**Background**

Conveyors, mixers and farm machines drive their shafts through No. 80 roller chain. Their shafts run from 12.7 to 42 mm, and dealers want to serve them all from one stocked sprocket. A taper lock roller chain sprocket does this: the user adds a standard split taper bushing bored for the shaft. The range lacks the 14-tooth size.

**Goals**

- Drive, or be driven by, the chain in either direction at 50 to 500 rpm.
- Carry the bushing's rated torque, 485 N·m, without yielding while clamped.
- Take the chain's full working load, 14.7 kN, on a single tooth at the pitch line without yielding.
- Keep the chain's centreline within 10 mm of the face nearest the bearing.
- Take up no more than 45 mm along the shaft.
- Mount and release with a hex key from the side away from the bearing, without a puller.
- Wear no faster than the chain, so that both are changed together.
- Keep free of rust for six months, boxed, in an unheated store.

**Constraints**

- Volume: about 1,500 a year, in lots of one or two hundred.
- Chain: ASME B29.1 No. 80, single strand, pitch 25.4 mm, roller 15.88 mm, inner width 15.75 mm.
- Bushing: size 1615, with a cone 57.15 mm across at the large end, 8° included and 38.1 mm long.
- Bushing screws: two 3/8-16 UNC, 15.9 mm long, tightened to 20 N·m. They lie on a 54 mm circle, 95° to either side of a third position used for release. At the clamping positions the bushing's half holes are plain; at the release position its half hole is threaded.
- Environment: dust and damp, with an oiled chain behind a fixed guard.
- Bushing, screws and key are sold separately.

---

**What the chain and the bushing ask for**

Fourteen teeth at 25.4 mm pitch give a pitch circle of 25.4 / sin(180°/14) = 114.15 mm. Two loads follow:

- The chain's 14.7 kN makes 14.7 × 57.07 = 839 N·m.
- The bushing's 485 N·m is a chain pull of 485 / 0.05707 = 8.5 kN.

The bushing therefore limits the drive. The teeth must still survive the larger load, since a badly meshing chain can put its whole pull on one of them.

At 500 rpm each tooth meets a roller 30,000 times an hour, in dust. That makes wear as important as strength.

The chain's side plates limit what may stand beside the teeth. The standard's rule gives 25.4 × (cot(180°/14) − 1) − 0.76 = 85.1 mm for the hub.

**Where the teeth sit on a 38.1 mm cone**

The bushing needs 38.1 mm of cone and the chain needs a plate under 15.75 mm thick. The question is how the two overlap.

| Choice | Option | Result |
|---|---|---|
| Layout | Hub wholly beside the plate | 38.1 + 14.6 = 52.7 mm long, over the 45 mm limit |
| | Plate at mid-length | Chain centreline 19 mm from the bearing face, over the 10 mm limit; at 8.5 kN it adds 100 N·m of shaft bending compared with the flat back |
| | **Plate flush with one end, cone running through it** | 38.1 mm long, centreline at 7.3 mm |
| Body | Grey iron casting | About 250 MPa tensile strength against about 240 MPa in a tooth root: no margin |
| | Plate with a welded hub | Between an 82.5 mm hub and the 85.1 mm limit, a weld has 1.3 mm a side |
| | Forged blank | A die for this one size is not repaid by 1,500 a year |
| | **One piece cut from steel bar** | No joint in the torque path, no die or pattern |

The cone's large end goes at the hub face, away from the plate. The screws then face the fitter, and the flat back faces the bearing.

**A tooth that one roller can load**

The tooth form follows ASME B29.1. The seat radius is 8.02 mm against the roller's 7.94 mm. The root circle is 114.15 − 2 × 8.02 = 98.1 mm and the outside diameter is 126.5 mm. Both flanks are alike, so the sprocket runs either way.

With the full chain load at the pitch line, the worst section lies about 5.3 mm further in. The tooth is 11.5 mm thick there:

14,700 × 5.3 / (14.6 × 11.5² / 6) ≈ 240 MPa

C45 bar of this thickness yields at about 275 MPa before any hardening. The large round seat keeps the notch effect small: a factor of about 1.3 makes some 310 MPa at the surface, where the hardened skin yields at about 1,100 MPa.

The roller bears on 13 mm of nearly flat flank, with a Hertz pressure of about 2,300 MPa. Steel starts to yield beneath such a contact at about 1,800 MPa if it has 40 HRC, and at 2,500 MPa if it has 50 HRC. The lower hardness limit therefore has to be raised before release.

The plate is 14.6 mm wide, which leaves 1.15 mm of total side play in the chain. Each side curves away by 3.2 mm over the outer 12.7 mm of radius, so the rim is only 8.25 mm wide. A tooth can thus enter between the inner plates 3.75 mm off centre. The edges of the tooth gaps are rounded to 0.3 mm, because those plates rub on them.

**A hub squeezed between chain plates and half holes**

The hub is 82.5 mm across. Its 1 mm fillet at the plate reaches 84.5 mm, still inside 85.1 mm.

The bore narrows from 57.15 mm to 51.8 mm at the back. Its edges are broken by 0.4 mm so that a knock does not raise a burr on the cone.

Below the countersinks, the thinnest wall, 9.25 mm, lies behind the release hole. Its load is estimated from the screws:

- One screw at 20 N·m pushes with about 20 / (0.15 × 0.009525) = 14 kN.
- Two screws press the cone at 28,000 / (6,520 × (0.07 + 0.12)) ≈ 23 MPa.
- The mean hoop stress at the thin wall is 23 × 57.15 / (2 × 9.25) ≈ 71 MPa.

The half holes may double or triple that locally, to some 210 MPa, which is under yield but remains to be tested.

**Three half holes: two clamp, one releases**

The 4° half angle is below the friction angle of dry steel, about 7°. The cone therefore locks itself and has to be forced apart.

- **Clamping.** Two half holes are tapped 3/8-16 right through. The screws push on the bushing and the hub's threads take the reaction. No shoulder stops the bushing, so it always seats on the cone.
- **Release.** The third half hole is plain and blind, 10 mm across. This clears the 9.525 mm screw, so only the bushing's thread engages. The floor starts 19 mm down, so the 15.9 mm screw is wholly inside when it begins to push.

All the mouths are countersunk to 10.8 mm, and the threads are countersunk at the back too. This protects the first turns of the threads.

**From a slug of bar to a hard-toothed wheel**

| Piece | Material | Process | What it asks of the shape |
|---|---|---|---|
| Sprocket, 1 | C45 steel | Turned and milled from 130 mm bar; teeth hardened; black oxide and oil | Round roots, a rim wide enough to grip, threads well away from the heated zone |

The order of cuts matters:

1. Face the hub end, then turn the piece round and turn the back, the rear side of the teeth and the rim.
2. Drill the three holes in solid metal and tap two of them. A drill started on the edge of a finished bore would be pushed sideways.
3. Grip the rim, then turn the hub and the front side of the teeth and bore the taper in one chucking. Boring opens the holes into half holes. The cut is interrupted, so the last passes are light.
4. Grip the hub and cut the tooth gaps, so that the teeth run true to the cone.
5. Chase the half threads and deburr while the steel is soft.
6. Heat only the teeth and roots in a ring coil, outside a circle of about 94 mm, then quench and temper to 40 to 50 HRC, the lower limit still to be raised.
7. Blacken and oil.

Hardening the whole piece would make the half threads more brittle. With the ring, the hole edges lie 14.6 mm inside the heated zone. If the quench moves the bore by 0.06 mm, the bushing seats 0.06 / (2 × 0.07) ≈ 0.4 mm further in or out, which does no harm if the cone stays round and straight. That has to be gauged on the first pieces.

Black oxide adds about 0.001 mm, so neither cone nor threads need an allowance. Paint would need one.

**Bought parts and fitting**

The product contains no bought parts. The fitter:

1. degreases the cone and the bushing and joins them dry;
2. starts the two oiled screws;
3. slides the set onto the keyed shaft with the flat back to the bearing;
4. lines up the teeth with the other sprocket;
5. tightens the screws in turn to 20 N·m;
6. fits the chain and guard.

**Check against the brief**

| Target | Verdict |
|---|---|
| No. 80 chain, either direction, 50 to 500 rpm | Mesh and direction met: standard form, symmetric flanks; 500 rpm, or 3.0 m/s of chain, to be run in the wear test |
| 1615 bushing and its screws | Met: 57.15 mm, 8°, 38.1 mm with the edge breaks; holes on a 54 mm circle, 95° either side of the release hole |
| 485 N·m while clamped | Teeth met: 8.5 kN on one tooth gives about 180 MPa at the root with the notch, against 275 MPa, and about 1,700 MPa on the flank, against 1,800 MPa at 40 HRC; hub beside the half holes to be tested |
| 14.7 kN on one tooth | Tooth root met, at about 310 MPa against 1,100 MPa in the hardened skin; flank missed at 40 HRC, at 2,300 MPa against 1,800 MPa: harden further, then test |
| Centreline within 10 mm | Met: 7.3 mm |
| Length up to 45 mm | Met: 38.1 mm |
| Mount and release from the free side | Met: all three holes open at the hub face |
| Wears no faster than the chain | To be tested, in dust and damp with an oiled chain |
| Six months without rust | To be tested |
| 1,500 a year in small lots | Met: no die or pattern needed; not costed |

**Trade-offs accepted**

- A 38.1 mm length of the bar weighs 3.97 kg and the sprocket 1.31 kg, so two thirds becomes swarf.
- The bushing passes only 58% of the torque that the chain could carry.
- Fourteen teeth make the chain speed ripple by 1 − cos(180°/14) = 2.5%.
- The edge of the hardened zone is an estimate. Hardness at the threads has to be measured on the first pieces and should stay under 30 HRC.

design.py (build123d, millimetres) builds the pieces and their assembly, and ends with product, the parts list, where each made piece names the folder of its shop programs. Its other words: order: each copy with the way it comes from, and how far; show: about six seconds of the product at work; stands: false if it is held, hung or bolted down; spins: how it spins; part_of: the larger machine; yearly: how many are made in a year; spec: the ratings, loads, sizes and flows of such a product.

FILE: design.py
from math import radians, sin, tan

from build123d import *


# Teeth: ASME B29.1, for single-strand No. 80 roller chain
TEETH = 14
PITCH = 25.4
ROLLER_D = 15.88
OUTSIDE_D = 126.5
TOOTH_W = 14.6
TOOTH_ANGLE = 360 / TEETH
PITCH_D = PITCH / sin(radians(TOOTH_ANGLE / 2))
SEAT_R = 8.02
ROOT_D = PITCH_D - 2 * SEAT_R
SEAT_ANGLE = 35 + 60 / TEETH
WORKING_ANGLE = 18 - 56 / TEETH
WORKING_OFFSET = 0.8 * ROLLER_D  # seat centre to the centre of the working curve
WORKING_R = SEAT_R + WORKING_OFFSET
TOPPING_OFFSET = 1.4 * ROLLER_D  # seat centre to the centre of the topping curve
TOPPING_ANGLE = 40  # runs out past the rim
SEAT_CENTRE = Vector(PITCH_D / 2, 0)
WORKING_CENTRE = SEAT_CENTRE - Vector(0, WORKING_OFFSET).rotate(Axis.Z, SEAT_ANGLE)
TOPPING_CENTRE = SEAT_CENTRE + Vector(0, TOPPING_OFFSET).rotate(Axis.Z, TOOTH_ANGLE / 2)
FLANK_NORMAL = Vector(0, 1).rotate(Axis.Z, SEAT_ANGLE - WORKING_ANGLE)
TOPPING_R = (TOPPING_CENTRE - WORKING_CENTRE).dot(FLANK_NORMAL) - WORKING_R

# Side relief, which leads each tooth in between the chain's plates
RELIEF_W = PITCH / 8
RELIEF_H = PITCH / 2
RELIEF_R = (RELIEF_W**2 + RELIEF_H**2) / (2 * RELIEF_W)
RELIEF_D = OUTSIDE_D - 2 * RELIEF_H
EDGE_R = 0.3  # the flanks' edges, which those plates rub

# Hub
HUB_D = 82.5
LENGTH = 38.1  # from the hub face to the back, which is flat
HUB_FILLET = 1
HUB_CHAMFER = 0.8

# Bore: takes a 1615 taper bushing (the cone of a 1610, longer), sold separately with its screws
BORE_D = 57.15
TAPER_ANGLE = 4  # a side
TAPER = tan(radians(TAPER_ANGLE))
SMALL_D = BORE_D - 2 * LENGTH * TAPER
BORE_CHAMFER = 0.4

# Half holes: two take the bushing's 3/8-16 UNC set screws, a plain blind one jacks it out
HOLE_CIRCLE = 54
THREAD_D = 25.4 * 3 / 8  # tapped right through; drawn plain at the major diameter
THREAD_PITCH = 25.4 / 16
JACK_D = 10
JACK_DEPTH = 19
POINT_ANGLE = 140  # the floor that the jacking screw bears on
JACK_POINT = JACK_D / 2 / tan(radians(POINT_ANGLE / 2))
COUNTERSINK_D = 10.8
JACK_ANGLE = 75  # from the middle of a tooth gap
SCREW_ANGLE = 95  # to each side of the jacking hole
JACK_AT = Vector(HOLE_CIRCLE / 2, 0, LENGTH).rotate(Axis.Z, JACK_ANGLE)
SCREWS_AT = [JACK_AT.rotate(Axis.Z, side * SCREW_ANGLE) for side in (1, -1)]


def flank(away=0):
    """Outer ends of the seat, working curve, straight and topping curve, at a distance away from the metal."""
    return (
        SEAT_CENTRE + Vector(0, SEAT_R - away).rotate(Axis.Z, SEAT_ANGLE),
        WORKING_CENTRE + FLANK_NORMAL * (WORKING_R - away),
        TOPPING_CENTRE - FLANK_NORMAL * (TOPPING_R + away),
        TOPPING_CENTRE - FLANK_NORMAL.rotate(Axis.Z, TOPPING_ANGLE) * (TOPPING_R + away),
    )


# Where a worn chain's roller bears on the top tooth
ROLLER_AT = flank()[1].rotate(Axis.Z, 90 - TOOTH_ANGLE / 2)


def make_sprocket():
    with BuildPart() as sprocket:
        # Turned body: plate, hub and taper bore
        with BuildSketch(Plane.XZ) as section:
            with BuildLine():
                back = RadiusArc((RELIEF_D / 2, 0), (OUTSIDE_D / 2, RELIEF_W), -RELIEF_R)
                rim = Line(back @ 1, (OUTSIDE_D / 2, TOOTH_W - RELIEF_W))
                front = RadiusArc(rim @ 1, (RELIEF_D / 2, TOOTH_W), -RELIEF_R)
                hub = Polyline(front @ 1, (HUB_D / 2, TOOTH_W), (HUB_D / 2, LENGTH))
                Polyline(hub @ 1, (BORE_D / 2, LENGTH), (SMALL_D / 2, 0), back @ 0)
            make_face()
            fillet(section.vertices().sort_by_distance((HUB_D / 2, TOOTH_W))[0], HUB_FILLET)
            chamfer(section.vertices().sort_by_distance((HUB_D / 2, LENGTH))[0], HUB_CHAMFER)
            chamfer(section.vertices().sort_by(Axis.X)[:2], BORE_CHAMFER)
        revolve(axis=Axis.Z)

        # Tooth gaps
        seat, working, straight, topping = flank()
        with BuildSketch(mode=Mode.PRIVATE) as gap:
            with BuildLine():
                RadiusArc(seat, working, WORKING_R)
                Line(working, straight)
                RadiusArc(straight, topping, -TOPPING_R)
                Line(topping, (topping.X, 0))
                mirror(about=Plane.XZ)
                RadiusArc((seat.X, -seat.Y), seat, SEAT_R)
            make_face()
        with BuildSketch():
            with PolarLocations(0, TEETH):
                add(gap.sketch)
        extrude(amount=TOOTH_W, mode=Mode.SUBTRACT)
        fillet(sprocket.edges(Select.NEW).filter_by(Axis.Z, reverse=True), EDGE_R)

        # Threaded half holes
        with Locations(*SCREWS_AT):
            with Locations((0, 0, 0), Location((0, 0, -LENGTH), (180, 0, 0))):  # countersunk at the back too
                CounterSinkHole(THREAD_D / 2, COUNTERSINK_D / 2, counter_sink_angle=90)

        # Jacking half hole
        with Locations(JACK_AT):
            CounterSinkHole(JACK_D / 2, COUNTERSINK_D / 2, JACK_DEPTH, counter_sink_angle=90)
            with Locations((0, 0, -JACK_DEPTH - JACK_POINT / 2)):
                Cone(0, JACK_D / 2, JACK_POINT, mode=Mode.SUBTRACT)
    return sprocket.part


if __name__ == "__main__":
    assembly = Compound(children=[
        Location((0, 0, OUTSIDE_D / 2), (90, 0, 0)) * make_sprocket(),  # Sprocket-1
    ])

product = {
    "name": "Taper-bushed roller chain sprocket, No. 80 chain, 14 teeth",
    "yearly": 1500,
    "part_of": "roller chain drive",
    "stands": False,
    "pieces": {
        "Sprocket": {
            "folder": "sprocket", "material": "steel C45", "finish": "blackened steel",
            "threads": [{"male": False, "d": THREAD_D, "pitch": THREAD_PITCH, "from": list(at), "to": [at.X, at.Y, 0]} for at in SCREWS_AT],
        },
    },
    "spins": {"axis": [0, 1, 0], "at": [0, 0, OUTSIDE_D / 2]},
    "order": [{"put": ["Sprocket-1"]}],
    "show": [{"move": {"spin": 720}, "seconds": 6, "steady": True}],
    "spec": {
        "size": [None, LENGTH, OUTSIDE_D],
        "grams": 1310,
        "mates": [
            ["Sprocket-1", "taper hub 1615", [0, -LENGTH, OUTSIDE_D / 2], [0, -1, 0]],
            ["Sprocket-1", "sprocket 80"],
        ],
        "loads": [
            # the chain's working load (840 N m), which the teeth in the wrap share, put on one tooth
            {"on": "Sprocket-1", "newtons": 14700, "way": [-1, 0, 0], "at": [ROLLER_AT.X, -TOOTH_W / 2, OUTSIDE_D / 2 + ROLLER_AT.Y]},
        ],
    },
}
